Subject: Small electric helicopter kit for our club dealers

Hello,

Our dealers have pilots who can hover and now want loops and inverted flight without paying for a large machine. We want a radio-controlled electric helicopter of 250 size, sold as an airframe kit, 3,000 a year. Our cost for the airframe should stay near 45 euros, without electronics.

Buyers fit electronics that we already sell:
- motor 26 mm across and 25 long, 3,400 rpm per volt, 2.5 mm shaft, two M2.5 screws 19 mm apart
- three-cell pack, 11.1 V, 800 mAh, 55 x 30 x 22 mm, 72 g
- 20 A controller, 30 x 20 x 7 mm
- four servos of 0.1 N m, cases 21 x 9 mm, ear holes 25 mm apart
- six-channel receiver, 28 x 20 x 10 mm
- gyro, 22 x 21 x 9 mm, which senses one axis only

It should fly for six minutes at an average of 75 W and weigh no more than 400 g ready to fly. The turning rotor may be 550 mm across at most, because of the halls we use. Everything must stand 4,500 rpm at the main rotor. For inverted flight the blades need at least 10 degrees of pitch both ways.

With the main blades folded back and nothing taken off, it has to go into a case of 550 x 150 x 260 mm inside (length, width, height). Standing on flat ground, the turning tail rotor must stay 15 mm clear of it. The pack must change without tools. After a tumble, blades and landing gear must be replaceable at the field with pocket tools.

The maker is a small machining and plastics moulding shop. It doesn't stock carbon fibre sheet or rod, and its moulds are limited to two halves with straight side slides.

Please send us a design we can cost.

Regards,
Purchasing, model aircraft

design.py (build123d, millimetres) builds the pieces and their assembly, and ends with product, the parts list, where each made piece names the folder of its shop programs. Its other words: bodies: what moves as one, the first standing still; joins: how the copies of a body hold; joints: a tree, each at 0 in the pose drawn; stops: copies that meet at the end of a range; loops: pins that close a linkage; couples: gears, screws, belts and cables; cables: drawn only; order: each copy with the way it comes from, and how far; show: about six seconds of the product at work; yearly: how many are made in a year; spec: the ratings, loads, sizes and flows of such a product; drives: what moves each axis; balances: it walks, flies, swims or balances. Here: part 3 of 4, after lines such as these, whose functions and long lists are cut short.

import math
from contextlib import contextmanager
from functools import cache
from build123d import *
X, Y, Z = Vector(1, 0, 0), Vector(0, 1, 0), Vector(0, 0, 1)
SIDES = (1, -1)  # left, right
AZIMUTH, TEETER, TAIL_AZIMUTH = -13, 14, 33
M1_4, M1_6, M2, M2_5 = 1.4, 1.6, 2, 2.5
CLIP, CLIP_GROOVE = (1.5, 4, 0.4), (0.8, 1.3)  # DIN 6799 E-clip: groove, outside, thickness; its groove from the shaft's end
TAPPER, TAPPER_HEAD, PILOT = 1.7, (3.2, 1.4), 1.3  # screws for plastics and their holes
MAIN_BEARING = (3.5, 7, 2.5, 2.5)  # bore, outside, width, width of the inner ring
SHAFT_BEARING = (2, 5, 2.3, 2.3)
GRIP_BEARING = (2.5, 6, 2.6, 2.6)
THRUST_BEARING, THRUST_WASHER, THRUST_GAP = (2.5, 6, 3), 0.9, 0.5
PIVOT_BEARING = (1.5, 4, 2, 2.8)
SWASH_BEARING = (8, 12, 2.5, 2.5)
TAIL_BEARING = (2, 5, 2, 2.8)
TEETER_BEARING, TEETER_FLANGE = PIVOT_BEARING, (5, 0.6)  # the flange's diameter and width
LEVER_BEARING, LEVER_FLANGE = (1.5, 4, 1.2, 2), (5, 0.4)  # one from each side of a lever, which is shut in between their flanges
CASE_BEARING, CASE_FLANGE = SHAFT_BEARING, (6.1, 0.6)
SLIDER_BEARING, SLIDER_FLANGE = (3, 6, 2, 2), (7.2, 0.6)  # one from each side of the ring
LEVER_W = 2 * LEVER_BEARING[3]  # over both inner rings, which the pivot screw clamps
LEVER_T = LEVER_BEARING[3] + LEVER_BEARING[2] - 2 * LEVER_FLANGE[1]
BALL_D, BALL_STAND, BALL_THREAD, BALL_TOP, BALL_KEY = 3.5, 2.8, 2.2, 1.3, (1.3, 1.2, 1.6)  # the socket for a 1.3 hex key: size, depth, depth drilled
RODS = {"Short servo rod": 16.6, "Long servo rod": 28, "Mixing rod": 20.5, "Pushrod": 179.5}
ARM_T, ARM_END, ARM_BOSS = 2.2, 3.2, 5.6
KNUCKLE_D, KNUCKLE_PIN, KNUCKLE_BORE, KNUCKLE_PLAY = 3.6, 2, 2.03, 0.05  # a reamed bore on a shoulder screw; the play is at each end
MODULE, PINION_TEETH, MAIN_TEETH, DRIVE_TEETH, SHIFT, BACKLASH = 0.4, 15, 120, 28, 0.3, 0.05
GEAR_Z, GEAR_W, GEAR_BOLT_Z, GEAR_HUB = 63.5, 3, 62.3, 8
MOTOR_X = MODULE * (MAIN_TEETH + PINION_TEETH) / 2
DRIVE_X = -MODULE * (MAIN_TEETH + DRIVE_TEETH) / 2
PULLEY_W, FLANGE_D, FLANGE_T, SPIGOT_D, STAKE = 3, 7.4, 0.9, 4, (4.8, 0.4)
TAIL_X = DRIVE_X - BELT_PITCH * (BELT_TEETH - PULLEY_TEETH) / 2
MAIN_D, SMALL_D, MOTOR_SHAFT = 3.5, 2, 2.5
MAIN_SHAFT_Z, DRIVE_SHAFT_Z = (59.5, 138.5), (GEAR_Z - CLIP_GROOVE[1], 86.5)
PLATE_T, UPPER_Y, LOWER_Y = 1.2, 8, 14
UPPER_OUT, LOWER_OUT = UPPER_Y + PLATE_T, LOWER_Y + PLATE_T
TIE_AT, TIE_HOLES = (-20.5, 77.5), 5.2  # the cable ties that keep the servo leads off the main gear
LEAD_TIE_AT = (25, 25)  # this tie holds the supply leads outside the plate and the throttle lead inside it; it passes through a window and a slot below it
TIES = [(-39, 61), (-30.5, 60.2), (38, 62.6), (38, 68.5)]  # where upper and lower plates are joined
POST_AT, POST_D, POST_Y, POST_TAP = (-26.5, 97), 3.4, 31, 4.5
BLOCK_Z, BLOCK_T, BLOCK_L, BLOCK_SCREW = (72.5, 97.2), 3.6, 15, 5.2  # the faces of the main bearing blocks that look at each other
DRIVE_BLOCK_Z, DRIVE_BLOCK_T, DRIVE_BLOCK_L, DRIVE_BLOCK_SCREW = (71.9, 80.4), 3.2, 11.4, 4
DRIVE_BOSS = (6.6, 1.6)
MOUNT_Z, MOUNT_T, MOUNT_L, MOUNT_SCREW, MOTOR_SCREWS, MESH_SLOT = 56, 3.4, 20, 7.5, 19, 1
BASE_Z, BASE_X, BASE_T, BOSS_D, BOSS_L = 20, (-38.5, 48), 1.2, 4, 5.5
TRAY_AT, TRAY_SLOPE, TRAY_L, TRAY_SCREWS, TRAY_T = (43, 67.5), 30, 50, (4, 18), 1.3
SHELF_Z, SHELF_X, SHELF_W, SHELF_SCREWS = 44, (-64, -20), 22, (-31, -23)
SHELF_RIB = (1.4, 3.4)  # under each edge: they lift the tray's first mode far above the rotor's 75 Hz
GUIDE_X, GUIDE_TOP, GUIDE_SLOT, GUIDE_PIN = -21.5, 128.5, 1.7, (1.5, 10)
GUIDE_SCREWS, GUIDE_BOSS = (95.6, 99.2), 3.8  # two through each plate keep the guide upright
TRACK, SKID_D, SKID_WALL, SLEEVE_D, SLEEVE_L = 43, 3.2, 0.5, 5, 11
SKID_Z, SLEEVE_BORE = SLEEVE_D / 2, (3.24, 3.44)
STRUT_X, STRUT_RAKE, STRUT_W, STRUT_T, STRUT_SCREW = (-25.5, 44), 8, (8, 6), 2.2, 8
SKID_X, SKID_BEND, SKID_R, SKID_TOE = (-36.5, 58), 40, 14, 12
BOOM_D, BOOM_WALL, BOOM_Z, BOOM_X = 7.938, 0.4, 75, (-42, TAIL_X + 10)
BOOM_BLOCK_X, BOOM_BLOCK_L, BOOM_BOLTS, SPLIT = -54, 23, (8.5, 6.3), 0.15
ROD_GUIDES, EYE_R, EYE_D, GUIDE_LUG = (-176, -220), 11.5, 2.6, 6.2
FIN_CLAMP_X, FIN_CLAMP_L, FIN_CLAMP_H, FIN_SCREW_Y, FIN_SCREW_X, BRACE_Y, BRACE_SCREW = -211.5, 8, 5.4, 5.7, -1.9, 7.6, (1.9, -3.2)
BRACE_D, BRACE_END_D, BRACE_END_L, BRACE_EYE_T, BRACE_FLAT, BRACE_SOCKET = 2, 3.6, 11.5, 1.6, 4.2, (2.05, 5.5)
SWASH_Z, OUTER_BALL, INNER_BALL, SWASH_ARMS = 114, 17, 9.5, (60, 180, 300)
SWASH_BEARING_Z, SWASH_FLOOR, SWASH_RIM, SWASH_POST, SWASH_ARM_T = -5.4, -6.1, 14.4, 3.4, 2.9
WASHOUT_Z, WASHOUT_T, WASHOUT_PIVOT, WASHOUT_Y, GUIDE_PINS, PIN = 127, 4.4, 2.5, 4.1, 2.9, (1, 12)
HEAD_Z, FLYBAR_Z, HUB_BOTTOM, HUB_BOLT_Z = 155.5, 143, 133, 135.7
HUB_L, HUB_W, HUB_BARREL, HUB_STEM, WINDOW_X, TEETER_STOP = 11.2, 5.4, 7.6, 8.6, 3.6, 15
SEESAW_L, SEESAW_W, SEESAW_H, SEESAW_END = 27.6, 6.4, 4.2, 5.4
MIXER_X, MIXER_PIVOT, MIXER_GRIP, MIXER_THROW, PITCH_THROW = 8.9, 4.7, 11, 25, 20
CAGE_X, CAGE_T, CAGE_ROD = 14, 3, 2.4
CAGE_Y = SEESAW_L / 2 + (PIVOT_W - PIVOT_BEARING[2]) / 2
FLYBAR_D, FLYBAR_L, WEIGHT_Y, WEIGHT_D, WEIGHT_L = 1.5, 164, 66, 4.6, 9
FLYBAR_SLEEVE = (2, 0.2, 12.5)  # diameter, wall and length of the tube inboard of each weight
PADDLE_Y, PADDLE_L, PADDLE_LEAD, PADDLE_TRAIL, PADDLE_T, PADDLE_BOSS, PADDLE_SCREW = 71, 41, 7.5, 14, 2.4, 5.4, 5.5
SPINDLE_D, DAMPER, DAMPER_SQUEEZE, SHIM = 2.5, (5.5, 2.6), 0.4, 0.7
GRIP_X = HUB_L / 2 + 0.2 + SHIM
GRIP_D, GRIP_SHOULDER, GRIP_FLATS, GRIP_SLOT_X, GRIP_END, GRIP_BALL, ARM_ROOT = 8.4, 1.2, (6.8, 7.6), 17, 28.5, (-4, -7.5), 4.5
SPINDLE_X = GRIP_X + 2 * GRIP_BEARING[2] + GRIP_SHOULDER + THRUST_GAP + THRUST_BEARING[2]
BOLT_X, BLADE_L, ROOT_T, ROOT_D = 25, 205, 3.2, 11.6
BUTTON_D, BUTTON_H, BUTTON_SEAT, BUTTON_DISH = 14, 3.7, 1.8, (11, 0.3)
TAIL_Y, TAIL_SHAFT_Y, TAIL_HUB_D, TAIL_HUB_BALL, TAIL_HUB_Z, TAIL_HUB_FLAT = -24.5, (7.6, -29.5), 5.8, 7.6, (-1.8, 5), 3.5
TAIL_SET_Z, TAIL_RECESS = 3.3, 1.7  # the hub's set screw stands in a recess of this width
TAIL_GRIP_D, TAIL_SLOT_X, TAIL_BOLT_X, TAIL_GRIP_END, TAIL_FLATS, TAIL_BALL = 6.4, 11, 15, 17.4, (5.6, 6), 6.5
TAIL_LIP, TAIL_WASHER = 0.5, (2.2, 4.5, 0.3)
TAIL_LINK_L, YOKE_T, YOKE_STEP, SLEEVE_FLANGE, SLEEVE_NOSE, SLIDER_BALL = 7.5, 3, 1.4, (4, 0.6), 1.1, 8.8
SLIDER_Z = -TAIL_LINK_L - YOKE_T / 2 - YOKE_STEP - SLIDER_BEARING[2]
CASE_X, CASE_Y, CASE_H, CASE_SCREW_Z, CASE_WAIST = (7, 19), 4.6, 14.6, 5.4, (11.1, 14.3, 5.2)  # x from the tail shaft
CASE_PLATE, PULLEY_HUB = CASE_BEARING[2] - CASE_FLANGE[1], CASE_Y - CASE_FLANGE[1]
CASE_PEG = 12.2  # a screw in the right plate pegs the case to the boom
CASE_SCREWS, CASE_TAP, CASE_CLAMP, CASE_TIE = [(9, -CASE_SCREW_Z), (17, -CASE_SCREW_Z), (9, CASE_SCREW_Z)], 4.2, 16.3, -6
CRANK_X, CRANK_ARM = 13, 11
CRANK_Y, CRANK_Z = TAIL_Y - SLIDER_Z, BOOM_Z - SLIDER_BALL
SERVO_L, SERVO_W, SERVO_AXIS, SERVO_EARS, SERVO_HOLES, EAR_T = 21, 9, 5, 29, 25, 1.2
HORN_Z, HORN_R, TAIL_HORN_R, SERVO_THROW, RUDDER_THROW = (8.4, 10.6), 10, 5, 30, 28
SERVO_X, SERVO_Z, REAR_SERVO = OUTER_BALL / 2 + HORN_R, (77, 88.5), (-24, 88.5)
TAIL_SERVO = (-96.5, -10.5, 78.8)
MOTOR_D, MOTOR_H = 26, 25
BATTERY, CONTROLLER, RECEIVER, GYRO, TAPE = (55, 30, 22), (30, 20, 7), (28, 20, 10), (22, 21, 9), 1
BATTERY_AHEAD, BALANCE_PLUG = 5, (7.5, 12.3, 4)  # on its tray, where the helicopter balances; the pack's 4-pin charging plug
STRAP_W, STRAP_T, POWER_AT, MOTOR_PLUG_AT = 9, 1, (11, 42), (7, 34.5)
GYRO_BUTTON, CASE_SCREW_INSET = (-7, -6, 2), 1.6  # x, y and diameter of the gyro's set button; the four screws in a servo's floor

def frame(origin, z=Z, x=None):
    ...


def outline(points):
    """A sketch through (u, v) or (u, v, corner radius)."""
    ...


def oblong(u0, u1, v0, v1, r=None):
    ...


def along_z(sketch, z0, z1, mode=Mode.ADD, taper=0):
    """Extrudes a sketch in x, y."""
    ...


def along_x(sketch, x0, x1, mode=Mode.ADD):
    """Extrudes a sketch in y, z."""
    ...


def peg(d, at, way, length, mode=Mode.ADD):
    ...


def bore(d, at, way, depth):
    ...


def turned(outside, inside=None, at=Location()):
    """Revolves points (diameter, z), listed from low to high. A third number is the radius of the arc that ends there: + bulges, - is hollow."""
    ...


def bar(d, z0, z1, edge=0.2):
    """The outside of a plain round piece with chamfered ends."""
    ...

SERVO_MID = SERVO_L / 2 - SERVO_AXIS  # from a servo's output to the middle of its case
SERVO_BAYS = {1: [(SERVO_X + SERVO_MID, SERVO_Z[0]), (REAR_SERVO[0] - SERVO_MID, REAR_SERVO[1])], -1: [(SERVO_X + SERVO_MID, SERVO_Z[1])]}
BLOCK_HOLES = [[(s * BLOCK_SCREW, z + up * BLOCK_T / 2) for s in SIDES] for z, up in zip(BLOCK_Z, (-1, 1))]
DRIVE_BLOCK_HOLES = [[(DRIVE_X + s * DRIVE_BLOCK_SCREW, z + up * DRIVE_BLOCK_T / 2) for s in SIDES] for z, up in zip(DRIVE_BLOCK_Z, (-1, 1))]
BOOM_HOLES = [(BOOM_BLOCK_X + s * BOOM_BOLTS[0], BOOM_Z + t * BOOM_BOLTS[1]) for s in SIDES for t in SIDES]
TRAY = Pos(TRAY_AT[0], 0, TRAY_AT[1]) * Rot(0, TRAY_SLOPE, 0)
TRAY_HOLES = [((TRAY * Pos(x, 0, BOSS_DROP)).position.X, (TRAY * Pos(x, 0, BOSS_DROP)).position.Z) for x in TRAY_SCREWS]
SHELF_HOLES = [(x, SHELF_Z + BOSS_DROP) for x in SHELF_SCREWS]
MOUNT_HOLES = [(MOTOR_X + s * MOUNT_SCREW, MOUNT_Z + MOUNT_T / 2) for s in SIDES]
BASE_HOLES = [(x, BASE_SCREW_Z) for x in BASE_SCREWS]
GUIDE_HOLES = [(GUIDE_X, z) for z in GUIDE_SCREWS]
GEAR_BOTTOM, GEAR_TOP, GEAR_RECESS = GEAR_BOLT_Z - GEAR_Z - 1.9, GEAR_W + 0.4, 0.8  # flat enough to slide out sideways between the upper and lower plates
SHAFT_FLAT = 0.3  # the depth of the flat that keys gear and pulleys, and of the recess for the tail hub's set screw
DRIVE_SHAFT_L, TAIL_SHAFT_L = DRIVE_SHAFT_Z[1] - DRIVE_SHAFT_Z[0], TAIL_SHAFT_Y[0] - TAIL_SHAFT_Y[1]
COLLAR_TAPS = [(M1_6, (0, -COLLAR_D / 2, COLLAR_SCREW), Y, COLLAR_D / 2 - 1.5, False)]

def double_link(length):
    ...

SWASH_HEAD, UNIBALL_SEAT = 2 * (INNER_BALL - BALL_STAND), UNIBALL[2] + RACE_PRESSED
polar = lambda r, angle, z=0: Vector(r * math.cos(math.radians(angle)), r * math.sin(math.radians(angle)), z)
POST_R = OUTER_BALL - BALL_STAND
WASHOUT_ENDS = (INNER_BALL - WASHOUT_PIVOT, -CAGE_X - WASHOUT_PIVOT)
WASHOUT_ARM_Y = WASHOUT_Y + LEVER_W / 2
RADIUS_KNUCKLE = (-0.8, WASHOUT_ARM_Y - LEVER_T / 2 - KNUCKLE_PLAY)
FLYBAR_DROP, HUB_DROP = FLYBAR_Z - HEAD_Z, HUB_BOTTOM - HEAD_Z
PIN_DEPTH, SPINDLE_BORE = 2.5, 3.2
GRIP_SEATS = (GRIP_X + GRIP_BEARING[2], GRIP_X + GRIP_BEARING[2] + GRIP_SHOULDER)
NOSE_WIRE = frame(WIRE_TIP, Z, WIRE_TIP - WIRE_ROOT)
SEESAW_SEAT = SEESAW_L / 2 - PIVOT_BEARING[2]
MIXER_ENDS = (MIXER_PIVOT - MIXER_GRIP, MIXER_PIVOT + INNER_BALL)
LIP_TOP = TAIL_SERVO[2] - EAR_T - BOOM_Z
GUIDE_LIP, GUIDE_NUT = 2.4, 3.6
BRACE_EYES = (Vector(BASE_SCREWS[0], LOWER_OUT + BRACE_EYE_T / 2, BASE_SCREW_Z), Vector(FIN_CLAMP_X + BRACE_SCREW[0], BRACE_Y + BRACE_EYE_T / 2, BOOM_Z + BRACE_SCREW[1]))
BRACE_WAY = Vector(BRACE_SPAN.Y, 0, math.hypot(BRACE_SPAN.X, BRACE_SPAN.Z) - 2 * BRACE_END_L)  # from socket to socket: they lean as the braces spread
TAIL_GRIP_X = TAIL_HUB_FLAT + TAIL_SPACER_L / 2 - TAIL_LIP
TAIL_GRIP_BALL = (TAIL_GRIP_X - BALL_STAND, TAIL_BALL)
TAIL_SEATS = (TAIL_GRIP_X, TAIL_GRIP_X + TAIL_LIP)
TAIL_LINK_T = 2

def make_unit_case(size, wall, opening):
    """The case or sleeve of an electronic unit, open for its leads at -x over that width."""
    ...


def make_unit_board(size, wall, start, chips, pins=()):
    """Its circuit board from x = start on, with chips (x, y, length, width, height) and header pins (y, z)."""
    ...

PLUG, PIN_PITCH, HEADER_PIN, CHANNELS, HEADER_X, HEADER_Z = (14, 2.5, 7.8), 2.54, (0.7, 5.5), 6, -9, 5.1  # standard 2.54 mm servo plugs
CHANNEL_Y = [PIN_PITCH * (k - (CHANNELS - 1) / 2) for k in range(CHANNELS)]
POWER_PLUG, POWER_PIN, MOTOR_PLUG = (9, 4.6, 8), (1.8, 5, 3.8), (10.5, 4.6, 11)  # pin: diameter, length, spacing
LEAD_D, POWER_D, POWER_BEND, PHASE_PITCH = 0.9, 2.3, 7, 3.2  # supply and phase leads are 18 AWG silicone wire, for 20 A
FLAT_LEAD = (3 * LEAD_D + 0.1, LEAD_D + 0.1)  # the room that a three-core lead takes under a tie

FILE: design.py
GYRO_CHIPS = [(0, 0, 6, 6, 3), (6, 5, 4, 4, 1), (6, -5, 3, 3, 1.2), (*GYRO_BUTTON[:2], 3, 3, 5.5)]  # rate sensor, processor, regulator, set button


def make_gyro_case():
    with BuildPart() as case:
        add(make_unit_case(GYRO, 0.8, (10, 2.5)))
        bore(GYRO_BUTTON[2] + 0.3, (*GYRO_BUTTON[:2], GYRO[2]), -Z, 1)
    return case.part


def make_gyro_board():
    with BuildPart() as board:
        add(make_unit_board(GYRO, 0.8, 0.8 - GYRO[0] / 2, GYRO_CHIPS))
        turned(bar(GYRO_BUTTON[2], GYRO[2] / 2, GYRO[2] + 0.8, 0.3), at=Pos(*GYRO_BUTTON[:2], 0))
    return board.part


def make_servo_plug():
    with BuildPart() as plug:
        Box(*PLUG, align=(Align.MAX, Align.CENTER, Align.CENTER))
        for k in (-1, 0, 1):
            bore(HEADER_PIN[0], (0, 0, k * PIN_PITCH), -X, HEADER_PIN[1] + 0.5)
    return plug.part


def make_power_plug(mode):
    """Its face is at x = 0; the pins are added for the plug, and subtracted for the socket."""
    with BuildPart() as plug:
        Box(*POWER_PLUG, align=(Align.MAX if mode == Mode.ADD else Align.MIN, Align.CENTER, Align.CENTER))
        chamfer(plug.edges().filter_by(Axis.X).group_by(Axis.Z)[-1], 0.8)  # key
        for s in SIDES:
            peg(POWER_PIN[0], (0, 0, s * POWER_PIN[2] / 2), X, POWER_PIN[1], mode)
    return plug.part


def make_motor_plug():
    """Three mated bullet contacts in a keyed shell."""
    with BuildPart() as plug:
        along_z(oblong(-MOTOR_PLUG[0] / 2, MOTOR_PLUG[0] / 2, -MOTOR_PLUG[1] / 2, MOTOR_PLUG[1] / 2, 1.5), 0, MOTOR_PLUG[2])
    return plug.part


def make_cable_tie(reach, lead_inside=False):
    """Drawn tight round a plate and the leads that lie within `reach` of its inner face, and over a flat lead on that face."""
    with BuildPart() as tie:
        along_z(oblong(-TIE_HOLES / 2 - 0.4, TIE_HOLES / 2 + 0.4, -reach - 0.6, 0.6, 1.2), -0.9, 0.9)
        if lead_inside:
            along_z(oblong(-FLAT_LEAD[0] / 2 - 0.6, FLAT_LEAD[0] / 2 + 0.6, -0.6, FLAT_LEAD[1] + 0.6, 0.9), -0.9, 0.9)
            along_z(oblong(-FLAT_LEAD[0] / 2, FLAT_LEAD[0] / 2, -0.6, FLAT_LEAD[1], 0.3), -1.5, 1.5, Mode.SUBTRACT)
        along_z(oblong(0, 3, -reach - 2.8, -reach, 0.5), -1.5, 1.5)
        along_z(oblong(0.2 - TIE_HOLES / 2, TIE_HOLES / 2 - 0.2, -reach, 0, 0.6), -1.5, 1.5, Mode.SUBTRACT)
    return tie.part


SHORT_COLLAR, LONG_COLLAR = TAIL_LINK_T + 2 * KNUCKLE_PLAY, RADIUS_KNUCKLE[1] - RADIUS_KNUCKLE[0] + 2 * KNUCKLE_PLAY
RECEIVER_AT = (-38, 0, 29)
GYRO_STRAP = [(s * y, z) for s in SIDES for y, z in [(RECEIVER[1] / 2, RECEIVER_AT[2]), (SHELF_W / 2, SHELF_Z - TRAY_T - SHELF_RIB[1]), (SHELF_W / 2, SHELF_Z + 1), (GYRO[1] / 2, SHELF_Z + TAPE + GYRO[2])][::s]]
BATTERY_STRAP = [(s * y, z) for s in SIDES for y, z in [(CONTROLLER[1] / 2, -TRAY_T - TAPE - CONTROLLER[2]), (BATTERY[1] / 2, -TRAY_T), (BATTERY[1] / 2, TAPE + BATTERY[2])][::s]]


def make_strap(*corners):
    """A loop along x round the outline y, z."""
    inside = outline([(*p, 1) for p in corners])
    with BuildPart() as strap:
        along_x(offset(inside, STRAP_T, mode=Mode.PRIVATE), -STRAP_W / 2, STRAP_W / 2)
        along_x(inside, -STRAP_W / 2, STRAP_W / 2, Mode.SUBTRACT)
    return strap.part


# ---- Where each copy sits, on which body, and in what order it goes in

places, bodies, joins, joints, loops, drives, order, screws = {}, {"frame": []}, [], [], [], [], [], set()
benches = [order]


def sit(piece, place, body):
    places.setdefault(piece, []).append(place)
    bodies.setdefault(body, []).append(copy := f"{piece}-{len(places[piece])}")
    return copy


def point(place, *p):
    return (place * Pos(*p)).position


def heading(place, way=Z):
    return point(place, way) - place.position


def put(copies, way, travel, **more):
    benches[-1].append({"put": copies, **({"from": tuple(way), "travel": travel} if benches[-1] and way else {}), **more})


def fit(piece, place, body="frame", way=None, travel=12, on=None, how="press", **more):
    """Adds a copy, which comes from `way` (its own +z, if none is given), and joins it to the copy `on`."""
    copy = sit(piece, place, body)
    put([copy], heading(place) if way is None else way, travel, **more)
    if on:
        joins.append([copy, on, how])
    return copy


@contextmanager
def aside(name, way, travel, **more):
    """What is fitted inside is built on a bench of its own, and then comes from `way`."""
    benches.append([])
    yield
    steps = benches.pop()
    order.insert(sum("group" in step for step in order), {"group": name, "steps": steps})
    put(["@" + name], way, travel, **more)


def swing(at, axis, angle):
    return {"at": tuple(at.position), "axis": tuple(axis.normalized()), "angle": angle}


def screw(d, length, place, body="frame", travel=0):
    screws.add((d, length))
    return fit(f"Tapping screw {length}" if d == TAPPER else f"Screw M{d}x{length}", place, body, travel=travel or length + 2)


def cap_screw(d, length, place, body, travel=0):
    return fit(f"Cap screw M{d}x{length}", place, body, travel=travel or length + 2)


def clip(shaft, place, body):
    """`place` is the shaft's end, with z into the shaft and x toward its flat."""
    fit("E-clip", place * Pos(0, 0, CLIP_GROOVE[1] - CLIP[2]) * Rot(0, 0, 180), body, -heading(place, X), 3, on=shaft, how="snap")


def bearing(kind, place, seat, outer_body, inner_body, travel=6, how="press"):
    rings = [sit(f"{kind} bearing outer", place, outer_body), sit(f"{kind} bearing inner", place, inner_body)]
    put(rings, heading(place), travel)
    joins.append([rings[0], seat, how])
    return rings


def lever_bearings(place, arm, body, on, travel=6):
    """One is pressed in from each side, up to its flange."""
    for side in (place, place * Rot(180, 0, 0)):
        bearing("Lever", side * Pos(0, 0, LEVER_BEARING[3] / 2), arm, body, on, travel)


def ball_on(seat):
    """The centre and axis of a ball that is screwed into this face."""
    return seat * Pos(0, 0, BALL_STAND)


def ball(seat, body, piece="Ball"):
    fit(piece, ball_on(seat), body, travel=6)
    return ball_on(seat)


def horn_ball(seat, body, nut_path=None):
    """Bolted through a servo's horn; where there is no room behind the horn, the nut is slid in first."""
    nut = seat * frame((0, 0, -ARM_T), -Z, Y)
    if nut_path:
        fit("Nut M1.4", nut, body, (), path=nut_path)
    centre = ball(seat, body, "Horn ball")
    if not nut_path:
        fit("Nut M1.4", nut, body, travel=3)
    return centre


def joint(name, kind, on, place, span=None, way=Z, moves=None, **more):
    joints.append({"name": name, "type": kind, "on": on, "moves": moves or name, "at": tuple(place.position), "axis": tuple(heading(place, way)), **({"range": span} if span else {}), **more})


def eye(at, toward):
    """The place of a link's eye on the ball `at`, with its shank toward the other ball."""
    along, axis = (toward.position - at.position).normalized(), heading(at)
    return frame(at.position, axis - along * axis.dot(along), along)


def ball_joints(name, a, body_a, b, body_b):
    joint(name, "ball", body_a, eye(a, b), {"tilt": [-25, 25], "lean": [-25, 25], "turn": [-45, 45]})
    loops.append({"between": [name, body_b], "at": tuple(b.position), "axis": tuple(heading(b)), "type": "ball"})


def rod_and_ends(name, rod, a, b):
    """The length is set by half turns of an end. On their balls the ends can't turn, and their blind holes keep the rod between them."""
    along = (b.position - a.position).normalized()
    fit(rod, frame((a.position + b.position) / 2, along) * Pos(0, 0, -RODS[rod] / 2), name, along, RODS[rod])
    fit("Link end", eye(a, b), name, -along, 6)
    fit("Link end", eye(b, a), name, along, 6)


def rod_link(name, rod, a, body_a, b, body_b, travel=8):
    """Two link ends on a rod, snapped onto the ball a; the ball b is pushed into its other eye later."""
    with aside(name, heading(eye(a, b)), travel):
        rod_and_ends(name, rod, a, b)
    ball_joints(name, a, body_a, b, body_b)


def solve(miss, low=-40.0, high=40.0):
    """The angle at which a linkage closes."""
    for _ in range(40):
        middle = (low + high) / 2
        low, high = (middle, high) if (miss(middle) > 0) == (miss(low) > 0) else (low, middle)
    return low


def wall(x, z, side, y):
    """A place on a side plate, with z pointing outward."""
    return frame((x, side * y, z), side * Y, X)


def upright(y):
    """Stands a flat piece drawn in x, z at y, with its thickness toward -y."""
    return frame((0, y, 0), -Y, X)


ROTOR = Rot(0, 0, AZIMUTH)
HALVES = [ROTOR, ROTOR * Rot(0, 0, 180)]
SEESAWS = [half * Pos(0, 0, FLYBAR_Z) * Rot(s * TEETER, 0, 0) for half, s in zip(HALVES, SIDES)]
DRIVE = Pos(DRIVE_X, 0, 0) * Rot(0, 0, (180 - AZIMUTH * MAIN_TEETH) / DRIVE_TEETH)
TAIL = Pos(TAIL_X, 0, BOOM_Z)
TAIL_ROTOR = frame((TAIL_X, TAIL_Y, BOOM_Z), -Y, heading(Rot(0, TAIL_AZIMUTH, 0)))
MIXER_BALL = MIXER_X - LEVER_T / 2 - BALL_STAND
MIXING_LINK = Vector(MIXER_BALL, 0, FLYBAR_Z - SWASH_Z).length
PITCH_LINK = (Vector(*GRIP_BALL, HEAD_Z) - Vector(-MIXER_BALL, -MIXER_GRIP, FLYBAR_Z)).length
FLYBAR_LINK = Vector(0, WASHOUT_ARM_Y - LEVER_T / 2 - BALL_STAND, FLYBAR_Z - WASHOUT_Z).length
MIXER_SEATS = [Pos(x, 0, LEVER_T / 2) for x in MIXER_ENDS]


def head_pose(half, rocker):
    mixer = lambda angle: rocker * Pos(-MIXER_X, -MIXER_PIVOT, 0) * Rot(angle, 0, 0) * frame((0, 0, 0), X, Y)
    holder = lambda angle: half * Pos(0, 0, HEAD_Z) * Rot(angle, 0, 0)
    mix = solve(lambda a: (ball_on(mixer(a) * MIXER_SEATS[1]).position - point(half, 0, INNER_BALL, SWASH_Z)).length - MIXING_LINK)
    pitch = solve(lambda a: (point(holder(a), *GRIP_BALL, 0) - ball_on(mixer(mix) * MIXER_SEATS[0]).position).length - PITCH_LINK)
    return mix, mixer(mix), pitch, holder(pitch)


MIXER_ANGLES, MIXERS, PITCH_ANGLES, GRIPS = zip(*map(head_pose, HALVES, SEESAWS))


def make_pitch_link():
    return double_link(PITCH_LINK)


def make_flybar_link():
    return double_link(FLYBAR_LINK)


def servo(name, case, place, way, speed, throw=SERVO_THROW):
    parts = [sit(case, place, "frame"), sit(case + " output", place, name)]
    put(parts, way, 22)
    joint(name, "hinge", "frame", place, [-throw, throw])
    drives.append({"joint": name, "by": parts, "rated": 0.035, "peak": 0.1, "speed": speed})


SERVO_PLACES = {"left servo": frame((SERVO_X, UPPER_OUT, SERVO_Z[0]), Y, -X), "right servo": frame((SERVO_X, -UPPER_OUT, SERVO_Z[1]), -Y, -X),
                "rear servo": frame((REAR_SERVO[0], UPPER_OUT + EAR_T, REAR_SERVO[1]), -Y, X)}
UNDER_HORN, OVER_HORN = frame((HORN_R, 0, HORN_Z[0]), -Z, X), Pos(HORN_R, 0, HORN_Z[1])


def swash_servo(name, side, bay):
    servo(name, "Servo", SERVO_PLACES[name], side * Y, 545)
    for s in SIDES:
        fit("Servo nut", wall(bay[0] + s * SERVO_HOLES / 2, bay[1], -side, -UPPER_Y), travel=5)
        screw(TAPPER, 6, wall(bay[0] + s * SERVO_HOLES / 2, bay[1], side, UPPER_OUT + EAR_T))


def servo_horn(name, ball_seat):
    place = SERVO_PLACES[name]
    with aside(name + " horn", heading(place), 5):
        fit("Servo horn", place, name, on=bodies[name][0])  # it sits on a spline
        centre = horn_ball(place * ball_seat, name)
    screw(M1_6, 4, place * Pos(0, 0, HORN_Z[1]), name)
    return centre


def plate_screws(side, *blocks):
    for x, z in sum(blocks, []):
        screw(M1_6, 4, wall(x, z, side, UPPER_OUT))


def drive_block(piece, place, top, travel):
    with aside(piece.lower(), heading(place), travel):
        bearing("Shaft", place * Pos(0, 0, top - SHAFT_BEARING[2] / 2), fit(piece, place), "frame", "tail drive", how="glue")


def tail_plate_on(piece, side):
    """Its bearing's flange lies inside, where the pulley's hub bears on it."""
    with aside(piece.lower(), side * Y, 30):
        bearing("Case", TAIL * wall(0, 0, -side, -PULLEY_HUB - CASE_BEARING[2] / 2), fit(piece, TAIL), "frame", "tail rotor")


def pulley(place, body, way, shaft):
    with aside(body + " pulley", way, 20):
        wheel = fit("Pulley", place, body)
        fit("Pulley flange", place * Pos(0, 0, PULLEY_W / 2), body, on=wheel, how="stake")
    joins.append([wheel, shaft, "press"])


# Left upper plate with the blocks; the drive shaft stands in its lower block only, open for the belt
fit("Left plate", upright(UPPER_OUT))
swash_servo("left servo", 1, SERVO_BAYS[1][0])
for k, place in enumerate((frame((0, 0, BLOCK_Z[0]), -Z, X), Pos(0, 0, BLOCK_Z[1]))):
    with aside(f"bearing block {k + 1}", -Y, 25):
        bearing("Main", place * Pos(0, 0, BLOCK_T - MAIN_BEARING[2] / 2), fit("Bearing block", place), "frame", "rotor", how="glue")
with aside("tail drive", -Y, 25):
    drive_shaft = fit("Drive shaft", DRIVE * Pos(0, 0, DRIVE_SHAFT_Z[0]), "tail drive")
    pulley(DRIVE * Pos(0, 0, BOOM_Z), "tail drive", Z, drive_shaft)
    drive_block("Lower drive block", frame((DRIVE_X, 0, DRIVE_BLOCK_Z[0]), -Z, X), DRIVE_BLOCK_T, 12)
    fit("Drive gear", DRIVE * Pos(0, 0, GEAR_Z), "tail drive", -Z, on=drive_shaft)
    clip(drive_shaft, places["Drive shaft"][0], "tail drive")
plate_screws(1, *BLOCK_HOLES, DRIVE_BLOCK_HOLES[0])
fit("Boom block", wall(BOOM_BLOCK_X, BOOM_Z, 1, 0), way=-Y, travel=20)

# Boom, with the tail shaft in its left plate only
with aside("boom", -Y, 40):
    boom = fit("Boom", frame((BOOM_X[1], 0, BOOM_Z), X, Y))
    tail_servo = frame(TAIL_SERVO, -Z, -X)
    ears = [point(tail_servo, s * SERVO_HOLES / 2 - SERVO_MID, 0, 0) for s in SIDES]
    for ear in ears:
        fit("Servo clamp", Pos(ear.X, 0, BOOM_Z), way=X, travel=70, on=boom, how="clamp")
    pushrod_ends = (point(tail_servo, 0, TAIL_HORN_R, HORN_Z[1] + BALL_STAND), Vector(TAIL_X + CRANK_X, CRANK_Y + CRANK_ARM, CRANK_Z - LEVER_T / 2 - BALL_STAND))
    for x in ROD_GUIDES:
        rod = pushrod_ends[0] + (pushrod_ends[1] - pushrod_ends[0]) * ((x - pushrod_ends[0].X) / (pushrod_ends[1].X - pushrod_ends[0].X))
        place = Pos(x, 0, BOOM_Z) * Rot(math.degrees(math.atan2(rod.Y, BOOM_Z - rod.Z)), 0, 0)
        fit("Rod guide", place, way=-X, travel=120, on=boom, how="clamp")
        screw(M1_4, 6, place * Pos(0, -GUIDE_LUG, GUIDE_LIP))
    servo("tail servo", "Tail servo", tail_servo, Z, 850, RUDDER_THROW)
    tail_horn = tail_servo * Rot(0, 0, 90)
    fit("Tail servo horn", tail_horn, "tail servo", on=bodies["tail servo"][0])  # it sits on a spline
    screw(M1_6, 4, tail_servo * Pos(0, 0, HORN_Z[1]), "tail servo")
    for ear in ears:
        screw(M1_6, 8, Pos(ear))
        fit("Nut M1.6", frame((ear.X, ear.Y, BOOM_Z - LIP_TOP), -Z, Y), travel=4)
    with aside("tail", -X, 15):
        fit("Tail case", TAIL, on=boom, how="clamp")
        tail_plate_on("Left tail plate", 1)
        screw(M1_4, 5, TAIL * wall(*CASE_SCREWS[2], 1, CASE_Y + CASE_PLATE))
        with aside("tail shaft", -Y, 12):
            on_shaft = frame((TAIL_X, 0, BOOM_Z), -Y, heading(TAIL_ROTOR, Y))
            shaft = fit("Tail shaft", on_shaft * Pos(0, 0, -TAIL_SHAFT_Y[0]), "tail rotor")
            pulley(on_shaft, "tail rotor", Y, shaft)
        clip(shaft, places["Tail shaft"][0], "tail rotor")

# The endless belt is drawn through the boom on a wire hook, and laid over the free ends of both shafts; its left strand becomes the upper one.
# Only then are both shafts shut in, and the boom is drawn back along its keys and clamped.
put([sit("Belt", Pos(DRIVE_X, 0, BOOM_Z), "frame")], None, 0, in_place="threaded")
drive_block("Drive block", Pos(DRIVE_X, 0, DRIVE_BLOCK_Z[1]), DRIVE_BLOCK_T + DRIVE_BOSS[1], 25)
clip(drive_shaft, places["Drive shaft"][0] * Pos(0, 0, DRIVE_SHAFT_L) * Rot(180, 0, 0), "tail drive")
plate_screws(1, DRIVE_BLOCK_HOLES[1])
fit("Tail tie", TAIL * wall(CASE_TIE, 0, -1, 0))
screw(M1_4, 5, TAIL * wall(CASE_TIE, 0, 1, CASE_Y + CASE_PLATE))
tail_plate_on("Right tail plate", -1)
for x, z in (*CASE_SCREWS, (CASE_TIE, 0), (CASE_PEG, 0)):
    screw(M1_4, 5, TAIL * wall(x, z, -1, CASE_Y + CASE_PLATE))
screw(M1_4, 9, TAIL * wall(CASE_CLAMP, CASE_SCREW_Z, -1, CASE_Y))
swash_servo("rear servo", 1, SERVO_BAYS[1][1])
rear_ball = servo_horn("rear servo", OVER_HORN)
for x, z in (*TIES, POST_AT):
    fit("Cross post", wall(x, z, -1, 0), travel=20)
joins.append([fit("Boom block", wall(BOOM_BLOCK_X, BOOM_Z, -1, 0), travel=20), boom, "clamp"])
joins.append(["Boom block-1", boom, "clamp"])

# Right upper plate
with aside("right plate", -Y, 30):
    fit("Right plate", upright(-UPPER_Y))
    swash_servo("right servo", -1, SERVO_BAYS[-1][0])
plate_screws(-1, *BLOCK_HOLES, *DRIVE_BLOCK_HOLES)
for x, z in BOOM_HOLES:
    screw(M2, 20, wall(x, z, -1, UPPER_OUT))
    fit("Nut M2", wall(x, z, 1, UPPER_OUT), travel=4)

# Tail rotor
with aside("tail slider", -Y, 25):
    sleeve = fit("Slider sleeve", TAIL_ROTOR, "tail slider")
    ring = frame(point(TAIL_ROTOR, 0, 0, SLIDER_Z), -Y, -Z)
    with aside("slider ring", -Y, 12):
        seat = fit("Slider ring", ring, "slider ring")
        for side in (ring, ring * Rot(180, 0, 0)):
            bearing("Slider", side * Pos(0, 0, SLIDER_BEARING[2] / 2), seat, "slider ring", "tail slider")
        slider_ball = ball(ring * frame((SLIDER_BALL - BALL_STAND, 0, 0), X, Y), "slider ring")
    fit("Yoke", TAIL_ROTOR * Pos(0, 0, -TAIL_LINK_L), "tail slider", on=sleeve)
crank = Pos(TAIL_X + CRANK_X, CRANK_Y, CRANK_Z)
with aside("bellcrank", -Z, 8):
    lever_bearings(crank, fit("Bellcrank", crank, "bellcrank"), "bellcrank", "frame")
screw(M1_4, 7, crank * frame((0, 0, -LEVER_W / 2), -Z, X))
with aside("tail hub", -Y, 12):
    fit("Tail hub", TAIL_ROTOR, "tail rotor")
    tail_balls = []
    for k in (1, 2):
        half, name = TAIL_ROTOR * Rot(0, 0, 180 * (k - 1)), f"tail grip {k}"
        outward, stack = lambda x: half * frame((x, 0, 0), X, Y), TAIL_HUB_FLAT + 2 * TAIL_BEARING[3]
        with aside(name, heading(half, X), 8):
            seat = fit("Tail grip", half, name)
            bearing("Tail", outward(TAIL_HUB_FLAT + TAIL_BEARING[3] / 2), seat, name, "tail rotor", 15, "glue")
            fit("Tail spacer", outward(TAIL_SEATS[1] + TAIL_BEARING[2]), name, travel=15)
            bearing("Tail", outward(stack - TAIL_BEARING[3] / 2), seat, name, "tail rotor", 15, "glue")
            tail_balls.append(ball(half * frame((TAIL_GRIP_X, TAIL_BALL, 0), -X, Y), name))
        fit("Tail washer", outward(stack), "tail rotor")
        cap_screw(M2, 8, outward(stack + TAIL_WASHER[2]), "tail rotor", 18)
fit("Set screw M1.6", TAIL_ROTOR * frame((0, SMALL_D / 2 - SHAFT_FLAT + 2, TAIL_SET_Z), Y, X), "tail rotor", travel=4)
joint("tail rotor", "hinge", "frame", TAIL_ROTOR)
joint("tail slider", "slide", "tail rotor", TAIL_ROTOR, [-2.9, 2.9])
joint("slider ring", "hinge", "tail slider", ring)
joint("bellcrank", "hinge", "frame", crank, [-13, 13])
loops.append({"between": ["bellcrank", "slider ring"], "at": tuple(slider_ball.position), "axis": (1, 0, 0), "type": "slot", "along": (0, 0, 1)})
for k, centre in enumerate(tail_balls, 1):
    half, name = TAIL_ROTOR * Rot(0, 0, 180 * (k - 1)), f"tail link {k}"
    pin = half * frame((TAIL_GRIP_BALL[0], TAIL_BALL, -TAIL_LINK_L), -X, Y)
    fit("Tail link", eye(centre, pin), name, travel=3.5)
    fit("Short collar screw", pin * Pos(0, 0, TAIL_LINK_T / 2 + KNUCKLE_PLAY), "tail slider", travel=6)
    blade = half * Pos(TAIL_BOLT_X, 0, 0)
    fit("Tail blade", blade, f"tail blade {k}", heading(half, X))
    cap_screw(M1_6, 8, blade * Pos(0, 0, TAIL_FLATS[1] / 2), f"tail grip {k}")
    fit("Tail weight", blade * frame((0, 0, -TAIL_FLATS[1] / 2), -Z, X), f"tail grip {k}", travel=3)
    joint(f"tail pitch {k}", "hinge", "tail rotor", half, [-26, 26], X, f"tail grip {k}")
    joint(name, "hinge", "tail slider", pin, [-10, 10])
    joint(f"tail blade {k}", "hinge", f"tail grip {k}", blade, [-79, 96], holds_by=[f"Tail blade-{k}", f"Tail grip-{k}"])
    loops.append({"between": [name, f"tail grip {k}"], "at": tuple(centre.position), "axis": tuple(heading(centre)), "type": "ball"})

# Main gear and shaft
fit("Gear spacer", Pos(0, 0, GEAR_Z + GEAR_TOP), "rotor", -Z, 20)
fit("Main gear", ROTOR * Pos(0, 0, GEAR_Z), "rotor", -Z, 20)
fit("Main shaft", ROTOR, "rotor", travel=50)
screw(M1_6, 8, ROTOR * wall(0, GEAR_BOLT_Z, -1, 3.26), "rotor")
fit("Nut M1.6", ROTOR * wall(0, GEAR_BOLT_Z, 1, 3.26), "rotor", travel=4)
collar = ROTOR * Pos(0, 0, BLOCK_Z[1] + BLOCK_T)
fit("Collar", collar, "rotor", travel=40)
fit("Set screw M1.6", collar * wall(0, COLLAR_TAPS[0][1][2], -1, MAIN_D / 2 + 2), "rotor", travel=4)
joint("rotor", "hinge", "frame", Pos(0, 0, HEAD_Z), way=-Z)
joint("tail drive", "hinge", "frame", Pos(DRIVE_X, 0, BOOM_Z))

# Lower frame with motor and landing gear
with aside("lower frame", -Z, 40):
    fit("Base", Pos(0, 0, BASE_Z))
    fit("Lower plate", upright(LOWER_OUT), way=Y)
    motor = Pos(MOTOR_X, 0, MOUNT_Z)
    with aside("motor", -Y, 35):
        fit("Motor mount", motor)
        put([sit("Motor base", motor, "frame"), sit("Motor stator", motor, "frame"), sit("Motor bell", motor, "motor")], -Z, 20)
        for s in SIDES:
            screw(M2_5, 6, motor * Pos(0, s * MOTOR_SCREWS / 2, MOUNT_T))
        fit("Pinion", Pos(MOTOR_X, 0, GEAR_Z) * Rot(0, 0, 180 - (180 / PINION_TEETH + AZIMUTH * MAIN_TEETH / PINION_TEETH)), "motor", on="Motor bell-1")
    fit("Gyro tray", Pos(0, 0, SHELF_Z), way=-Y, travel=35)
    fit("Lower plate", upright(-LOWER_Y), way=-Y)
    for s in SIDES:
        for x, z in MOUNT_HOLES:
            screw(M1_6, 4, wall(x, z, s, LOWER_OUT))
        for x, z in (*SHELF_HOLES, *BASE_HOLES[1:]):
            screw(TAPPER, 5, wall(x, z, s, LOWER_OUT))
    with aside("landing gear", -Z, 15):
        struts = [fit("Strut", Pos(x, 0, SKID_Z), way=X) for x in STRUT_X]
        for s in SIDES:
            skid = fit("Skid", Pos(0, s * TRACK, SKID_Z), way=X, travel=110, on=struts[0], how="glue")
            joins.append([skid, struts[1], "glue"])
            toe = Pos(SKID_X[1], s * TRACK, SKID_Z + SKID_R) * Rot(0, -SKID_BEND, 0) * frame((SKID_TOE, 0, -SKID_R), X, Y)
            for place in (frame((SKID_X[0], s * TRACK, SKID_Z), -X, Y), toe):
                fit("Skid cap", place, travel=5, on=skid, how="glue")
    for x in STRUT_X:
        for s in SIDES:
            screw(TAPPER, 6, frame((x, s * STRUT_SCREW, BASE_Z - STRUT_T), -Z, X))
joint("motor", "hinge", "frame", motor)
for s in SIDES:
    for x, z in TIES:
        fit("Frame spacer", wall(x, z, s, UPPER_OUT), way=-Z if x < 0 else X, travel=8)
        screw(M1_6, 10, wall(x, z, s, LOWER_OUT))
fit("Battery tray", TRAY, way=heading(TRAY, X), travel=30)
for s in SIDES:
    for x, z in TRAY_HOLES:
        screw(TAPPER, 5, wall(x, z, s, LOWER_OUT))

# Fins, braces and pushrod
saddle = Pos(FIN_CLAMP_X, 0, BOOM_Z)
fit("Brace saddle", saddle * Rot(180, 0, 0), travel=4, on=boom, how="clamp")
fit("Fin saddle", saddle, on=boom, how="clamp")
fit("Horizontal fin", saddle * Pos(FIN_SCREW_X, 0, FIN_CLAMP_H))
for s in SIDES:
    screw(TAPPER, 10, saddle * Pos(FIN_SCREW_X, s * FIN_SCREW_Y, FIN_CLAMP_H + PLATE_T))
fit("Vertical fin", TAIL * upright(CASE_Y + CASE_PLATE + PLATE_T), way=Y)
for x, z in CASE_SCREWS[:2]:
    screw(M1_4, 6, TAIL * wall(x, z, 1, CASE_Y + CASE_PLATE + PLATE_T))
for s in SIDES:
    a, b = (Vector(p.X, s * p.Y, p.Z) for p in BRACE_EYES)
    with aside(f"brace {s + 2}", s * Y, 10):
        ends = [frame(p, (q.X - p.X, 0, q.Z - p.Z), (0, q.Y - p.Y, 0)) for p, q in ((a, b), (b, a))]
        brace = fit("Brace", frame((a + b) / 2, heading(ends[0], BRACE_WAY)))
        for end in ends:
            fit("Brace end", end, way=-heading(end, BRACE_WAY.normalized()), travel=8, on=brace, how="glue")
    for p, length in ((a, 6), (b, 5)):
        screw(TAPPER, length, frame(p + s * Y * BRACE_EYE_T / 2, s * Y, X))
pushrod_seats = (tail_horn * Pos(TAIL_HORN_R, 0, HORN_Z[1]), crank * frame((0, CRANK_ARM, -LEVER_T / 2), -Z, X))
rod_and_ends("pushrod", "Pushrod", *map(ball_on, pushrod_seats))
ball_joints("pushrod", horn_ball(pushrod_seats[0], "tail servo", [(5, 0, 0), (0, 0, -15)]), "tail servo", ball(pushrod_seats[1], "bellcrank"), "bellcrank")

# Swashplate and washout
swash, washout_balls = Pos(0, 0, SWASH_Z), []
outer_seats = [swash * frame(polar(POST_R, a), polar(1, a), Z) for a in SWASH_ARMS]
joint("collective", "slide", "rotor", swash, [-5, 5], moves="swash ball")  # 3.2 mm gives 11 degrees of pitch; the transmitter limits the travel
joint("cyclic", "ball", "swash ball", swash, {"tilt": [-13, 13], "lean": [-13, 13], "turn": [-5, 5]}, moves="swash inner")
joint("swash bearing", "hinge", "swash inner", swash, moves="swash outer")
joint("washout", "slide", "rotor", Pos(0, 0, WASHOUT_Z), [-3.7, 3.7])
with aside("swashplate", Z, 40):
    fit("Washout base", ROTOR * Pos(0, 0, WASHOUT_Z), "washout")
    for k, half in enumerate(HALVES, 1):
        name, arm = f"washout arm {k}", half * wall(WASHOUT_PIVOT, WASHOUT_Z, 1, WASHOUT_ARM_Y)
        link, pin = f"radius link {k}", half * wall(INNER_BALL, WASHOUT_Z, -1, -RADIUS_KNUCKLE[0] + KNUCKLE_PLAY)
        with aside(name, heading(arm), 12):
            lever_bearings(arm, fit("Washout arm", arm, name), name, "washout")
            washout_balls.append(ball(arm * frame((WASHOUT_ENDS[1], 0, -LEVER_T / 2), -Z, X), name))
            fit("Radius link", half * frame((INNER_BALL, 0, SWASH_Z), -X, Z), link, heading(pin))
            fit("Long collar screw", pin, name, travel=9)
        screw(M1_4, 6, arm * Pos(0, 0, LEVER_W / 2), "washout")
        joint(name, "hinge", "washout", arm, [-18, 18])
        joint(link, "hinge", name, pin, [-18, 18])
        loops.append({"between": [link, "swash inner"], "at": tuple(point(half, INNER_BALL, 0, SWASH_Z)), "axis": tuple(heading(half, X)), "type": "ball"})
    with aside("swash inner", -Z, 12):
        inner = fit("Swash inner ring", ROTOR * swash, "swash inner", on="Swash bearing inner-1", how="glue")
        put([sit("Uniball race", swash, "swash inner"), sit("Uniball", swash, "swash ball")], Z, 8)
        joins.append(["Uniball race-1", inner, "press"])
    inner_balls = [ball(ROTOR * swash * frame(polar(SWASH_HEAD / 2, a), polar(1, a), Z), "swash inner") for a in range(0, 360, 90)]
    for k, arm in enumerate(MIXERS, 1):
        rod_link(f"mixing link {k}", "Mixing rod", inner_balls[2 * k - 1], "swash inner", ball_on(arm * MIXER_SEATS[1]), f"mixing arm {k}", 3)
    with aside("swash outer", -Z, 12):
        bearing("Swash", swash * Pos(0, 0, SWASH_BEARING_Z + SWASH_BEARING[2] / 2), fit("Swash outer ring", swash, "swash outer"), "swash outer", "swash inner", 12, "glue")
# The guide only stops the ring from turning: as the ring tilts, its pin also slides lengthwise through the slot
loops.append({"between": ["frame", "swash outer"], "at": (GUIDE_X, 0, SWASH_Z), "axis": (1, 0, 0), "type": "slot", "along": (0, 0, 1)})
for side, rod, seat in (("left", "Long servo rod", outer_seats[0]), ("right", "Short servo rod", outer_seats[2])):
    rod_link(side + " link", rod, ball(seat, "swash outer"), "swash outer", ball_on(SERVO_PLACES[side + " servo"] * UNDER_HORN), side + " servo")
    servo_horn(side + " servo", UNDER_HORN)
rod_link("rear link", "Short servo rod", rear_ball, "rear servo", ball_on(outer_seats[1]), "swash outer", 3)
ball(outer_seats[1], "swash outer", "Guide ball")
put([sit("Swash guide", Pos(GUIDE_X, 0, GUIDE_SCREWS[0]), "frame")], None, 0, path=[(0, 0, 6), (-12, 0, 0)])
for s in SIDES:
    for x, z in GUIDE_HOLES:
        screw(TAPPER, 5, wall(x, z, s, UPPER_OUT))

# Head
head = ROTOR * Pos(0, 0, HEAD_Z)
grip_balls = []
with aside("head", Z, 25):
    hub = fit("Hub", head, "rotor")
    for s in SIDES:
        fit("Guide pin", head * frame((s * GUIDE_PINS, 0, HUB_DROP + PIN_DEPTH), -Z, X), "rotor", on=hub, how="glue", travel=5)
    for half in HALVES:
        bearing("Teeter", half * frame((HUB_L / 2 - TEETER_BEARING[2] / 2, 0, FLYBAR_Z), X, Y), hub, "rotor", "seesaw")
    with aside("seesaw", heading(ROTOR, Y), 25, turn=swing(SEESAWS[0], heading(ROTOR, X), -TEETER)):
        seesaw = fit("Seesaw", SEESAWS[0] * wall(0, 0, 1, 0), "seesaw")
        for s in SIDES:
            bearing("Pivot", SEESAWS[0] * wall(0, 0, s, SEESAW_SEAT + PIVOT_BEARING[2] / 2), seesaw, "seesaw", "flybar")
    joint("teeter", "hinge", "rotor", SEESAWS[0], [-TEETER_STOP - TEETER, TEETER_STOP - TEETER], X, "seesaw", holds_by="load")
    joint("paddle pitch", "hinge", "seesaw", SEESAWS[0], [-18, 18], Y, "flybar")
    for rocker in SEESAWS:
        screw(M1_4, 4.5, rocker * frame((SEESAW_W / 2 + TEETER_BEARING[3], 0, 0), X, Y), "seesaw")
    fit("Spindle", head * frame((0, 0, 0), X, Y), "rotor", travel=25)
    for k, (half, holder) in enumerate(zip(HALVES, GRIPS), 1):
        name, outward = f"grip {k}", lambda x: half * frame((x, 0, HEAD_Z), X, Y)
        fit("Damper", outward(HUB_L / 2 + 0.2 - DAMPER[1]), "rotor")
        fit("Spindle shim", outward(GRIP_X - SHIM), "rotor")
        with aside(name, heading(half, X), 18):
            seat = fit("Main grip", holder, name)
            for x, way in ((GRIP_SEATS[0] - GRIP_BEARING[2] / 2, -X), (GRIP_SEATS[1] + GRIP_BEARING[2] / 2, X)):
                bearing("Grip", holder * frame((x, 0, 0), way, Y), seat, name, "rotor", 20, "glue")
            grip_balls.append(ball(holder * frame((GRIP_BALL[0] + BALL_STAND, GRIP_BALL[1], 0), -X, Y), name))
        thrust = SPINDLE_X - THRUST_BEARING[2]
        fit("Thrust spacer", outward(thrust - THRUST_GAP), name, travel=18)
        put([sit("Thrust bearing seat", outward(thrust), name), sit("Thrust bearing runner", outward(thrust), "rotor")], heading(half, X), 18)
        fit("End washer", outward(SPINDLE_X), "rotor", travel=18)
        cap_screw(M1_6, 4, outward(SPINDLE_X + 0.5), "rotor", 22)
        joint(f"blade pitch {k}", "hinge", "rotor", holder, [round(s * PITCH_THROW - PITCH_ANGLES[k - 1]) for s in (-1, 1)], X, name)
    fit("Button", head * Pos(0, 0, HUB_BARREL / 2), "rotor")
    screw(M1_6, 4, head * Pos(0, 0, HUB_BARREL / 2 + BUTTON_SEAT), "rotor")
    fit("Flybar", SEESAWS[0] * wall(0, 0, 1, 0), "flybar", travel=100)
screw(M1_6, 8, ROTOR * wall(0, HUB_BOLT_Z, -1, HUB_W / 2), "rotor")
fit("Nut M1.6", ROTOR * wall(0, HUB_BOLT_Z, 1, HUB_W / 2), "rotor", travel=4)
for k, (rocker, arm, angle) in enumerate(zip(SEESAWS, MIXERS, MIXER_ANGLES), 1):
    name = f"mixing arm {k}"
    fit("Mixer sleeve", rocker * frame((-SEESAW_W / 2, -MIXER_PIVOT, 0), -X, Y), "seesaw")
    with aside(name, -heading(arm) - Z * 0.05, 10):
        lever_bearings(arm, fit("Mixing arm", arm, name), name, "seesaw")
        short_end, _ = [ball(arm * seat, name) for seat in MIXER_SEATS]
        fit("Pitch link", eye(short_end, grip_balls[k - 1]), f"pitch link {k}", travel=4)
    screw(M1_4, 9.5, arm * frame((0, 0, -LEVER_W / 2), -Z, X), "seesaw")
    joint(name, "hinge", "seesaw", arm, [round(s * MIXER_THROW - angle) for s in (-1, 1)])
    ball_joints(f"pitch link {k}", short_end, name, grip_balls[k - 1], f"grip {k}")
for k, rocker in enumerate(SEESAWS, 1):
    centre = rocker * wall(-CAGE_X, 0, -1, 0)
    link = eye(washout_balls[k - 1], centre)
    with aside(f"cage rod {k}", (), 0, path=[tuple(heading(link) * 2.4), tuple(heading(rocker, -X) * 20)]):
        fit("Cage rod", centre, "flybar")
        fit("Flybar link", link, f"flybar link {k}", travel=18, way=heading(centre), turn=swing(centre, heading(link).cross(heading(centre)), heading(link).get_angle(heading(centre))))
    ball_joints(f"flybar link {k}", washout_balls[k - 1], f"washout arm {k}", centre, "flybar")
for rocker in SEESAWS:
    side_bar = rocker * frame((0, CAGE_Y, 0), Y, -X)
    fit("Cage bar", side_bar, "flybar", travel=70)
    for s in SIDES:
        screw(M1_4, 6, side_bar * Pos(s * CAGE_X, 0, CAGE_T), "flybar")
    fit("Set screw M1.6", side_bar * wall(0, CAGE_T / 2, 1, FLYBAR_D / 2 + 2), "flybar", travel=4)
    fit("Flybar sleeve", rocker * frame((0, WEIGHT_Y - WEIGHT_D / 2 - FLYBAR_SLEEVE[2], 0), Y, X), "flybar", travel=35, on="Flybar-1", how="glue")
    weight = rocker * frame((0, WEIGHT_Y, 0), X, Y)
    fit("Flybar weight", weight, "flybar", heading(rocker, Y), 22)
    fit("Set screw M2", weight * Pos(0, 0, FLYBAR_D / 2 + 3), "flybar", travel=6)
    paddle = rocker * frame((0, PADDLE_Y, 0), Z, Y)
    with aside(f"paddle {len(places['Cage bar'])}", heading(rocker, Y), 16):
        blade = fit("Paddle", paddle, "flybar")
        fit("Paddle insert", paddle * frame((0, 0, 0), -X, -Y), "flybar", on=blade, how="glue")
    fit("Set screw M1.6", paddle * Pos(PADDLE_SCREW, 0, FLYBAR_D / 2 + 2), "flybar", travel=4)
for k, holder in enumerate(GRIPS, 1):
    blade = holder * Pos(BOLT_X, 0, 0)
    with aside(f"blade {k}", heading(holder, X), 15):
        wire = fit("Nose wire", blade * NOSE_WIRE, f"blade {k}")
        moulding = fit("Main blade", blade, f"blade {k}", on=wire, how="overmould")
        fit("Blade bush", blade, f"blade {k}", travel=6, on=moulding)
    cap_screw(M2, 12, blade * Pos(0, 0, GRIP_FLATS[1] / 2), f"grip {k}")
    fit("Lock nut M2", blade * frame((0, 0, -GRIP_FLATS[1] / 2), -Z, X), f"grip {k}", travel=7)
    joint(f"blade fold {k}", "hinge", f"grip {k}", blade, [-100, 109], moves=f"blade {k}", holds_by=[f"Main blade-{k}", f"Main grip-{k}"])  # the lock nut sets the friction

# Electrics
motor_plug = Pos(MOTOR_PLUG_AT[0], TAPE + MOTOR_PLUG[0] / 2 - LOWER_Y, MOTOR_PLUG_AT[1]) * Rot(0, 0, 90)
from_rear = [(0, 5, 0), (-15, 0, 0), (0, 0, -8), (-70, 0, 0)]
tape = fit("Foam strip", frame((MOTOR_PLUG_AT[0], -LOWER_Y, MOTOR_PLUG_AT[1] + MOTOR_PLUG[2] / 2), Y, Z), way=(), on="Lower plate-2", how="glue", path=from_rear)
fit("Motor plug", motor_plug, way=(), on=tape, how="glue", path=from_rear)
gyro = Pos(SHELF_X[0] + GYRO[0] / 2, 0, SHELF_Z + TAPE)
receiver = Pos(RECEIVER_AT)
controller = TRAY * Pos(TRAY_L - CONTROLLER[0] / 2, 0, -TRAY_T - TAPE) * Rot(180, 0, 0)
battery = TRAY * Pos(BATTERY_AHEAD + BATTERY[0] / 2, 0, TAPE)
RECEIVER_PAD = SHELF_Z - TRAY_T - receiver.position.Z - RECEIVER[2]
for pad, lift, tray, unit, place, way in (("Foam tape", -TAPE, "Gyro tray-1", "Gyro", gyro, -X), ("Foam block", RECEIVER[2], "Gyro tray-1", "Receiver", receiver, -X),
                                          ("Foam tape", -TAPE, "Battery tray-1", "Controller", controller, heading(TRAY, X))):
    tape = fit(pad, place * Pos(0, 0, lift), way=way, travel=35, on=tray, how="glue")
    put([sit(unit + " case", place, "frame"), sit(unit + " board", place, "frame")], way, 35)
    joins.append([unit + " case-1", tape, "glue"])
for k in range(CHANNELS):
    fit("Servo plug", receiver * Pos(HEADER_X, CHANNEL_Y[k], HEADER_Z), way=-X, on="Receiver board-1")  # held by its contact springs
fit("Gyro strap", Pos(-47.5, 0, 0), way=(), on="Gyro case-1", how="tie", in_place="wound")
fit("Battery pad", battery * Pos(0, 0, -TAPE), on="Battery tray-1", how="glue")
balance = battery * Pos(-14, 0, BATTERY[2])
put([sit("Battery", battery, "frame"), sit("Balance plug", balance, "frame")], heading(TRAY, X), 55)
fit("Battery strap", TRAY * Pos(37, 0, 0), way=(), on="Battery-1", how="tie", in_place="wound")
power = Pos(POWER_AT[0], LOWER_OUT + TAPE + POWER_PLUG[1] / 2, POWER_AT[1])
tape = fit("Foam strip", wall(POWER_AT[0] - POWER_PLUG[0] / 2, POWER_AT[1], 1, LOWER_OUT), on="Lower plate-1", how="glue")
fit("Battery socket", power, way=X, on=fit("Power plug", power, way=Y, on=tape, how="glue"))  # held by its contact springs


cables = []


def cable(d, finish, points, first, last):
    """Through the points, leaving along `first` and arriving along `last`."""
    points = [Vector(p) for p in points]
    ways = [first, *[(b - a).normalized() + (c - b).normalized() for a, b, c in zip(points, points[1:], points[2:])], last]
    cables.append({"d": d, "finish": finish, "through": [["frame", tuple(p), tuple(way.normalized())] for p, way in zip(points, ways)]})


def power_lead(colour, *corners):
    """Straight from corner to corner, and bent round each at three diameters."""
    corners = [Vector(p) for p in corners]
    ways = [(b - a).normalized() for a, b in zip(corners, corners[1:])]
    through = [(corners[0], ways[0])]
    for corner, a, b in zip(corners[1:], ways, ways[1:]):
        half = math.radians(a.get_angle(b)) / 2
        leg, inside = POWER_BEND * math.tan(half), POWER_BEND * (1 / math.cos(half) - 1)
        through += [(corner - a * leg, a), (corner + (b - a).normalized() * inside, (a + b).normalized()), (corner + b * leg, b)]
    cables.append({"d": POWER_D, "finish": colour + " plastic", "through": [["frame", tuple(p), tuple(way)] for p, way in (*through, (corners[-1], ways[-1]))]})


def servo_lead(colours, points, first, channel=None):
    """Signal, plus and minus side by side, to a plug in the receiver or to the gyro's socket."""
    for k, colour in zip((1, 0, -1), colours):
        way = [Vector(p[:3]) + k * LEAD_D * Vector(p[3] if len(p) > 3 else Z) for p in points]
        end = [] if channel is None else [point(receiver, HEADER_X - PLUG[0], CHANNEL_Y[channel], HEADER_Z + k * PIN_PITCH)]
        cable(LEAD_D, colour + " plastic", way + end, first, X)


ORANGE, WHITE = ("orange", "red", "brown"), ("white", "red", "black")
SLANT, GYRO_PORT = (X - Z).normalized(), point(gyro, 0.8 - GYRO[0] / 2, 0, GYRO[2] / 2)
rearward = lambda y, out: [(-24.5, y, 69, -X), (-25.5, y, 61, -X), (-30, y, 53.5, -SLANT), (-39, y * 1.04, 51.5), (-47, y * 1.25, 49), (-59, y * 1.25, 44), (-68 - out, y, 38 + out)]
servo_lead(ORANGE, [(SERVO_X - SERVO_AXIS, -2.2, SERVO_Z[0]), (4, -4.5, 79), (-7, -6, 83), (-12, -8.8, 84), (-17.5, -11, 82.5, -SLANT), (TIE_AT[0], -11.2, TIE_AT[1], -X), *rearward(-11.2, 0), (-68, -7, 34)], -X, 0)
servo_lead(ORANGE, [(SERVO_X - SERVO_AXIS, 2.2, SERVO_Z[1]), (7, -1, 87), (-1, -4.5, 85.5), (-10, -8.8, 84.5), (-16.5, -12.3, 83, -SLANT), (TIE_AT[0], -12.4, TIE_AT[1], -X), *rearward(-12.4, 2), (-71, -5.5, 35)], -X, 1)
servo_lead(ORANGE, [(REAR_SERVO[0] + SERVO_AXIS, 21.5, REAR_SERVO[1], Y), (-14.5, 21, 87, Y), (-16, 15, 83.5, (Y + Z).normalized()), (-19.5, 10.8, 81, X), (TIE_AT[0], 10.2, TIE_AT[1], X), *[(*p[:3], -p[3] if len(p) > 3 else -Z) for p in rearward(11.2, 0)], (-68, 7, 34)], X, 5)
for channel, y, x in ((2, 0.5, -73), (3, 3.5, -76)):
    servo_lead(WHITE, [(*(GYRO_PORT + y * Y), Y), (x + 3, y, 48.5, Y), (x, y - 1, 42, Y), (x + 4, CHANNEL_Y[channel], 35)], -X, channel)
servo_lead(WHITE, [(TAIL_SERVO[0] + SERVO_L - SERVO_AXIS, TAIL_SERVO[1], 93, Y), (-73, -11, 88, Y), (-70.5, -11.5, 72, Y), (-73, -7, 57, Y), (-70, -3.5, 50.5, Y), (*(GYRO_PORT - 3 * Y), Y)], X)
port = lambda y: point(controller, 0.4 - CONTROLLER[0] / 2, -y, CONTROLLER[2] / 2)
BACK = -heading(TRAY, X)
on_plate = [(LEAD_TIE_AT[0] + x, LOWER_Y - FLAT_LEAD[1] / 2, LEAD_TIE_AT[1], -Z) for x in (4, 1.5, -1.5, -4)]  # the throttle lead goes round the motor's bell, and is tied beside it

servo_lead(WHITE, [(*port(1), Z), (52, 1, 54.5, Z), (47, 1, 49, -X), (46.5, 1, 36, -X), (44, 6, 28.5, -(X + Z).normalized()), (36, 12.5, 26.4, -Z), *on_plate, (14, 12.5, 26.4, -Z),
                   (0, 8, 26, (Y - Z).normalized()), (-20, 3.8, 25, Y), (-50, 3.8, 25, Y), (-66, 3.8, 25.5, Y), (-71, 3.8, 30, -X), (-67, 3.8, 34)], BACK, 4)
for k in (-1, 0, 1):  # from the motor's base down into its plug, and from there under the bell to the controller
    top, foot, start = point(motor_plug, PHASE_PITCH * k, 0, MOTOR_PLUG[2]), point(motor_plug, PHASE_PITCH * k, 0, 0), port(2.5 * k - 3.8)
    power_lead("blue", (MOTOR_X - math.sqrt(MOTOR_D ** 2 / 4 - top.Y ** 2), top.Y, MOUNT_Z - 2.2), (top.X, top.Y, MOUNT_Z - 2.2), top)
    knee = start + BACK * 13
    power_lead("blue", start, knee, (knee.X, knee.Y, 26.5), (foot.X, foot.Y, 26.5), foot)
for s, colour in zip(SIDES, ("red", "black")):  # plus is the upper pin, under the key, on both sides of the plug
    socket_end, plug_end = (point(power, t * POWER_PLUG[0], 0, s * POWER_PIN[2] / 2) for t in SIDES)
    start, y, z = point(battery, -BATTERY[0] / 2, 10, 12 + 2 * s), power.position.Y, LEAD_TIE_AT[1] - 1.2 * s
    power_lead(colour, start, start + BACK * 8, (38 - 1.5 * s, y, 77 + 2 * s), (38 - 1.5 * s, y, socket_end.Z), socket_end)
    start, tied = port(4.9 - 1.3 * s), LOWER_OUT + POWER_D / 2 + 0.05
    knee = start + BACK * 13
    power_lead(colour, start, knee, (knee.X, knee.Y, 40.5 - 1.5 * s), (58 + 2.5 * s, 20.5 + 1.5 * s, 32 - 0.5 * s), (35, y, z),  # out through the notch in the plate's front edge
               (LEAD_TIE_AT[0] + 3, tied, z), (LEAD_TIE_AT[0] - 3, tied, z), (15, y, z), (-14 - 1.5 * s, y, z - 0.5), (-14 - 1.5 * s, y, plug_end.Z), plug_end)
for k, colour in enumerate(("black", "blue", "yellow", "red")):
    y, rear = 2.5 * (k - 1.5), -BATTERY[0] / 2
    cable(0.8, colour + " plastic", [point(battery, rear, y, BATTERY[2] - 4), point(battery, rear - 3, y, BATTERY[2] - 1), point(battery, rear, y, BATTERY[2] + 2), point(balance, -BALANCE_PLUG[0] / 2, y, BALANCE_PLUG[2] / 2)], BACK, -BACK)
fit("Right cable tie", Pos(TIE_AT[0], -UPPER_Y, TIE_AT[1]), way=(), on="Right plate-1", how="tie", in_place="tied")
fit("Left cable tie", Pos(TIE_AT[0], UPPER_Y, TIE_AT[1]) * Rot(0, 0, 180), way=(), on="Left plate-1", how="tie", in_place="tied")
